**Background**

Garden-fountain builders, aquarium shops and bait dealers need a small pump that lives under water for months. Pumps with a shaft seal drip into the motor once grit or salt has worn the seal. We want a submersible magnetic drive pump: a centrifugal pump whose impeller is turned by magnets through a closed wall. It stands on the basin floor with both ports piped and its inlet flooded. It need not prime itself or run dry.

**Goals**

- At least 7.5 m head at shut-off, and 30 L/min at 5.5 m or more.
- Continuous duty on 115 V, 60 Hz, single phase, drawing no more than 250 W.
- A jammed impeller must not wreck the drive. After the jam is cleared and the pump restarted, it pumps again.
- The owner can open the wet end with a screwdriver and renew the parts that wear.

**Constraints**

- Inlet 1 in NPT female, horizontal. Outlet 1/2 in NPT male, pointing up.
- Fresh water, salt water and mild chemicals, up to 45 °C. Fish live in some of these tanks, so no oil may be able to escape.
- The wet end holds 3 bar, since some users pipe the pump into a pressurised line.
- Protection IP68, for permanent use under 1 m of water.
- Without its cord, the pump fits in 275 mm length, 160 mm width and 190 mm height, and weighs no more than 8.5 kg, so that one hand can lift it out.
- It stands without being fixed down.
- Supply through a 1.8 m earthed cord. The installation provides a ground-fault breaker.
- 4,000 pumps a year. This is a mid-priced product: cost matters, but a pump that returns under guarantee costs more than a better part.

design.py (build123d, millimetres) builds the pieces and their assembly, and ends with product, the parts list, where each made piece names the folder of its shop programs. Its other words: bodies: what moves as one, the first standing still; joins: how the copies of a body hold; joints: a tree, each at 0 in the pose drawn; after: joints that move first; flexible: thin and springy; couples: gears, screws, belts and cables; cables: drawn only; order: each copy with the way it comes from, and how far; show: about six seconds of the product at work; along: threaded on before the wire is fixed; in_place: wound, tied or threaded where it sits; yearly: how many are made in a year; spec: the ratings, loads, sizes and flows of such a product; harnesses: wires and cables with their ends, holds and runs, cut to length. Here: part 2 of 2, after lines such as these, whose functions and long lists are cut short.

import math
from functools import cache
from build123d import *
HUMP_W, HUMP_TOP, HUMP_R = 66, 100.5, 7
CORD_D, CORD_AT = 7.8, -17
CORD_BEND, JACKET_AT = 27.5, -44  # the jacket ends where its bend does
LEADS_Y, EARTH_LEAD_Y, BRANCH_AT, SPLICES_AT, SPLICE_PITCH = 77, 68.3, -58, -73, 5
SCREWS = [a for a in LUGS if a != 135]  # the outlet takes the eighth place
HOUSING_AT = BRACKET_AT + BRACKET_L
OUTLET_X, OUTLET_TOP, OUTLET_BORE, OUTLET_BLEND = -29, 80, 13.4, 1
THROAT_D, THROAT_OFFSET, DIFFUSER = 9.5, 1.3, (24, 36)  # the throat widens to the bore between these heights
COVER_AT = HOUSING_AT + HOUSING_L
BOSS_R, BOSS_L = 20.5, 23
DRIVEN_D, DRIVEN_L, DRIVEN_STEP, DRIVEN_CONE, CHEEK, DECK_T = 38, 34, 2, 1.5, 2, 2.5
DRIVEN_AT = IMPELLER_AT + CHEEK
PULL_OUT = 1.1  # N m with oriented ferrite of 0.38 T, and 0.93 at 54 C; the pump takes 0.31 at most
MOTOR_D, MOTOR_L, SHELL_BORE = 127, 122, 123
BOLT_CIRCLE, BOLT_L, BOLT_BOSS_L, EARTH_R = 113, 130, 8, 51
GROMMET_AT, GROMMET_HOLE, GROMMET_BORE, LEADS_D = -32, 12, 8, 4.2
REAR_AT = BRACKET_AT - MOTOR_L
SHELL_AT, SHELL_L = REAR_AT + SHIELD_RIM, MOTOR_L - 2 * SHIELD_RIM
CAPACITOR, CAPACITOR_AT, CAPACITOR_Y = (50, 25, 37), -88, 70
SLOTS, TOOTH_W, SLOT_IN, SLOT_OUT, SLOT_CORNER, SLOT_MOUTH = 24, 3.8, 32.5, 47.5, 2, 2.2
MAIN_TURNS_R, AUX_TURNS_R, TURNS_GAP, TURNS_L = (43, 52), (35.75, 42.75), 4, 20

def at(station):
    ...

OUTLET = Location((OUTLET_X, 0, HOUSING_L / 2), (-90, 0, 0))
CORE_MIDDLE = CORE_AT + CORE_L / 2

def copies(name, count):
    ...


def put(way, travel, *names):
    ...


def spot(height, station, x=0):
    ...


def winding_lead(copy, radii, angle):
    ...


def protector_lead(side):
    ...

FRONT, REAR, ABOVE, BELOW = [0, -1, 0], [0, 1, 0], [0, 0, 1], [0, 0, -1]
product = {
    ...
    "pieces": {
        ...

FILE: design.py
        "Bracket screw": {"bought": "ISO7045 M4x12"},
        "Earth screw": {"bought": "ISO7045 M4x8"},
        "Earth lock washer": {"bought": "serrated lock washer DIN6798 A M4", "material": "spring steel", "finish": "zinc steel"},
        "Carrier screw": {"bought": "ISO7380 M4x10"},
        "Carrier washer": {"bought": "heavy washer DIN7349 M4, 12 x 1.6", "material": "steel", "finish": "zinc steel"},
        "Key": {"bought": "parallel key DIN6885 A 3 x 3 x 10, steel C45", "material": "steel C45", "finish": "steel"},
        "Bearing inner ring": {"bought": "BEARING 6201"},  # 6201-2Z, greased for life
        "Bearing outer ring": {"bought": "BEARING 6201"},
        "Wave washer": {"bought": "wave spring washer for bearing 6201, 31.6 x 26.4 x 0.4, free height 2.5, 50 N at 1.6", "material": "spring steel", "finish": "bright steel", "flexible": True},
        "Grommet": {"bought": "rubber grommet for a 12 mm hole, 12 x 8, 2 mm panel", "material": "rubber", "finish": "black rubber"},
        "Capacitor": {"bought": "film run capacitor 10 uF 350 V 85 C, safety class S3 (fails open), 50 x 37 x 25, solder tags", "material": "PBT", "finish": "black plastic", "grams": 60},
        "Protector": {"bought": "bimetal thermal cut-out 130 C 250 V 8 A, self-resetting, sleeved, weld tabs", "material": "PBT", "finish": "white plastic", "grams": 3},
    },
    "bodies": {
        "frame": ["Encapsulation-1"],
        "rotor": ["Shaft-1", "Rotor core-1", "Rotor cage-1", *copies("Bearing inner ring", 2), "Key-1", "Magnet carrier-1", "Drive magnet-1", "Carrier washer-1", "Carrier screw-1"],
        "impeller": ["Impeller-1", "Driven magnet-1"],
    },
    "joins": [
        ["Stator core-1", "Shell-1", "press"],
        # varnish holds liners, wedges and windings, and the protector is laced on before it
        *[[name, "Stator core-1", "glue"] for name in copies("Slot liner", SLOTS) + copies("Slot wedge", SLOTS)],
        ["Main winding-1", "Slot liner-1", "glue"],
        ["Auxiliary winding-1", "Slot liner-7", "glue"],
        *[[name, "Main winding-1", "glue"] for name in ("Protector-1", *copies("Phase insulator", 2))],
        ["Lead seal-1", "Grommet-1", "glue"],
        # anaerobic sealant on the shields' spigots and in the nuts' threads shuts the motor against the resin
        *[[name, "Shell-1", "glue"] for name in ("Front shield-1", "Rear shield-1")],
        *[[*pair, "glue"] for pair in zip(copies("Nut", 4), copies("Through bolt", 4))],
        *[[name, other, "glue"] for name in copies("Capacitor bed", 2) for other in ("Shell-1", "Capacitor-1")],
        *[["Encapsulation-1", name, "overmould"]
          for name in ("Shell-1", "Front shield-1", "Rear shield-1", "Bracket-1", "Capacitor-1", *copies("Through bolt", 4), *copies("Nut", 4))],
        ["Rotor cage-1", "Rotor core-1", "overmould"],
        *[[name, "Shaft-1", "press"] for name in ("Rotor core-1", *copies("Bearing inner ring", 2))],
        ["Drive magnet-1", "Magnet carrier-1", "glue"],
        ["Impeller-1", "Driven magnet-1", "overmould"],
        ["Thrust washer-1", "Housing-1", "press"],
        ["Carrier screw-1", "Shaft-1", "glue"],  # threadlocker
    ],
    "joints": [
        {"name": "motor", "type": "hinge", "on": "frame", "moves": "rotor", "at": at(CORE_MIDDLE).position, "axis": REAR},
        {"name": "impeller", "type": "hinge", "on": "frame", "moves": "impeller", "at": at(DRIVEN_AT + DRIVEN_L / 2).position, "axis": REAR},
    ],
    # the magnets pull each other round through the cup, with no teeth and no contact
    "couples": [{"follows": "impeller", "drive": "motor", "ratio": 1, "between": ["Driven magnet-1", "Drive magnet-1"]}],
    "order": [
        {"put": ["Stator core-1"]},
        put(FRONT, 45, *copies("Slot liner", SLOTS)),
        {"put": ["Main winding-1"], "in_place": "wound"},
        put(FRONT, 30, "Phase insulator-1"),
        put(REAR, 30, "Phase insulator-2"),
        {"put": ["Auxiliary winding-1"], "in_place": "wound"},
        put(FRONT, 65, *copies("Slot wedge", SLOTS)),
        put(FRONT, 20, "Protector-1"),
        put(REAR, 140, "Shell-1"),  # to its stop; pins in the bolt holes and the grommet's hole clock the two
        put(ABOVE, 15, "Grommet-1"),
        {"put": ["Lead seal-1"], "in_place": "poured"},  # pressed in as a paste
        {"group": "rotor", "steps": [
            {"put": ["Rotor core-1"]},
            put(FRONT, 50, "Rotor cage-1"),
            put(REAR, 110, "Shaft-1"),
            put(FRONT, 40, "Bearing inner ring-1", "Bearing outer ring-1"),
            put(REAR, 20, "Bearing inner ring-2", "Bearing outer ring-2")]},
        put(FRONT, 30, "Front shield-1"),
        put(REAR, 150, "@rotor"),
        put(REAR, 20, "Wave washer-1"),
        put(REAR, 30, "Rear shield-1"),
        put(REAR, 20, *copies("Sealing washer", 8)[:4]),
        put(REAR, 140, *copies("Through bolt", 4)),
        put(FRONT, 20, *copies("Sealing washer", 8)[4:]),
        put(FRONT, 20, *copies("Nut", 4)),  # 1 N m
        put(REAR, 20, "Earth lock washer-1"),
        put(REAR, 20, "Earth screw-1"),
        {"put": ["Key-1"], "path": [[5, 0, 0], [0, -20, 0]]},
        {"group": "bracket", "steps": [{"put": ["Bracket-1"]}, put(REAR, 15, "Shield O-ring-1")]},
        put(FRONT, 30, "@bracket"),
        put(FRONT, 90, *copies("Earth lock washer", 5)[1:]),
        put(FRONT, 90, *copies("Bracket screw", 4)),
        {"put": copies("Capacitor bed", 2), "in_place": "poured"},  # laid on as a putty
        put(ABOVE, 20, "Capacitor-1"),
        {"put": ["Encapsulation-1"], "in_place": "poured"},
        {"group": "drive", "steps": [{"put": ["Magnet carrier-1"]}, put(FRONT, 40, "Drive magnet-1")]},
        put(FRONT, 80, "@drive"),
        put(FRONT, 70, "Carrier washer-1"),
        put(FRONT, 70, "Carrier screw-1"),
        put(FRONT, 15, "Bracket seal-1"),
        {"group": "housing", "steps": [{"put": ["Housing-1"]}, put(FRONT, 80, "Thrust washer-1")]},  # on a mandrel that lines up the flats
        put(FRONT, 60, "@housing"),
        put(FRONT, 80, "Spindle-1"),
        {"group": "impeller", "steps": [{"put": ["Driven magnet-1"]}, put(FRONT, 50, "Impeller-1")]},
        put(FRONT, 80, "@impeller"),
        put(FRONT, 20, "Thrust washer-2"),
        {"group": "cover", "steps": [{"put": ["Cover-1"]}, put(REAR, 15, "Cover O-ring-1")]},
        put(FRONT, 30, "@cover"),
        put(FRONT, 70, *copies("Cover screw", len(SCREWS))),  # with oil-free PTFE paste against seizing; 0.6 N m: 14 MPa under the heads
    ],
    "harnesses": [
        # the auxiliary winding's ends are so connected that the shaft turns clockwise, facing the inlet
        {"name": "Common", "after": "Protector-1",
         "ends": {"cutout": {"on": "Protector-1", "by": "weld", **protector_lead(1)},
                  "main": winding_lead("Main winding-1", MAIN_TURNS_R, 190), "aux": winding_lead("Auxiliary winding-1", AUX_TURNS_R, 200)},
         "runs": [["cutout", 38, "main"], ["cutout", 44, "aux"]],
         "wires": [["COM", "cutout.2", "main.1", "AWG20 silicone blue", 1.4], ["COM", "cutout.2", "aux.1", "AWG20 silicone blue", 0.85]]},
        # the cord is the stub of a 1.8 m cord with an earthed plug; its "glue" hold is the resin cast round the jacket
        {"name": "Supply", "after": "Grommet-1",
         "ends": {"mains": {"by": "open", "at": spot(HUMP_TOP + 24, CORD_AT + 7, -11.5), "out": [0.7, 0.36, -0.62]},
                  "jacket": {"by": "strip", "at": spot(LEADS_Y, JACKET_AT), "along": REAR},
                  "pe": {"on": "Earth screw-1", "by": "ring M4", "at": spot(EARTH_R, REAR_AT), "out": ABOVE, "row": REAR, "after": "Earth screw-1"},
                  "splices": {"by": "splice", "at": spot(LEADS_Y, SPLICES_AT), "along": REAR, "row": [1, 0, 0], "pitch": SPLICE_PITCH},
                  "cap": {"on": "Capacitor-1", "by": "solder", "at": spot(LEADS_Y, CAPACITOR_AT), "out": FRONT, "after": "Capacitor-1"},
                  "cutout": {"on": "Protector-1", "by": "weld", **protector_lead(-1)},
                  "main": winding_lead("Main winding-1", MAIN_TURNS_R, 55), "aux": winding_lead("Auxiliary winding-1", AUX_TURNS_R, 90)},
         "holds": {"entry": {"by": "glue", "on": "Encapsulation-1", "after": "Encapsulation-1", "at": spot(HUMP_TOP - 4, CORD_AT - 0.7), "along": [0, 0.3, -1]},
                   "hump": {"at": spot(LEADS_Y, BRANCH_AT), "along": REAR},
                   "inside": {"at": spot(SHELL_BORE / 2 - 4, GROMMET_AT), "along": BELOW}},
         "runs": [["mains", 33, "entry", 35, "jacket"], ["jacket", 14, "hump", 15, "splices", 14, "cap"], ["hump", 86, spot(EARTH_LEAD_Y, SPLICES_AT - 6), spot(EARTH_LEAD_Y, SHELL_AT), "pe"],
                  ["hump", 39, spot(MOTOR_D / 2 + 2, GROMMET_AT), "inside"], ["inside", 37, "cutout"], ["inside", 39, "main"], ["inside", 23, "aux"]],
         "cables": [{"kind": "3x0.82 rubber cable SJOW", "d": CORD_D, "from": "mains", "to": "jacket",
                     "cores": [["L", "1", "1", "black", 1.8], ["N", "2", "2", "white", 1.8], ["PE", "3", "3", "green", 0]]}],
         "wires": [["L", "jacket.1", "splices.1", "AWG18 black", 1.8], ["L", "splices.1", "cutout.1", "AWG20 silicone black", 1.8],
                   ["N", "jacket.2", "splices.2", "AWG18 white", 1.8], ["N", "splices.2", "main.2", "AWG20 silicone white", 1.4],
                   ["N", "splices.2", "cap.1", "AWG20 white", 0.85], ["PE", "jacket.3", "pe.1", "AWG18 green"],
                   ["AUX", "splices.3", "cap.2", "AWG20 brown", 0.85], ["AUX", "splices.3", "aux.2", "AWG20 silicone brown", 0.85]]},
    ],
    "show": [{"move": {"motor": 1440}, "seconds": 6, "steady": True}],
    "spec": {
        "size": [141, 250, None], "volts": 115, "watts": 200, "ip": 68,
        "mates": [["Cover-1", "1 NPT"], ["Housing-1", "1/2 NPT"]],
        "loads": [{"in": "Housing-1", "bar": 3.44}, {"joint": "motor", "newton_metres": PULL_OUT}, {"joint": "impeller", "newton_metres": PULL_OUT}],
        "flows": [{"of": "water", "bar": 3.44, "bore": THROAT_D - 0.5, "in": at(COVER_AT + BOSS_L - 3).position,
                   "out": (at(HOUSING_AT) * OUTLET * Pos(Z=OUTLET_TOP - 3)).position}],
    },
}
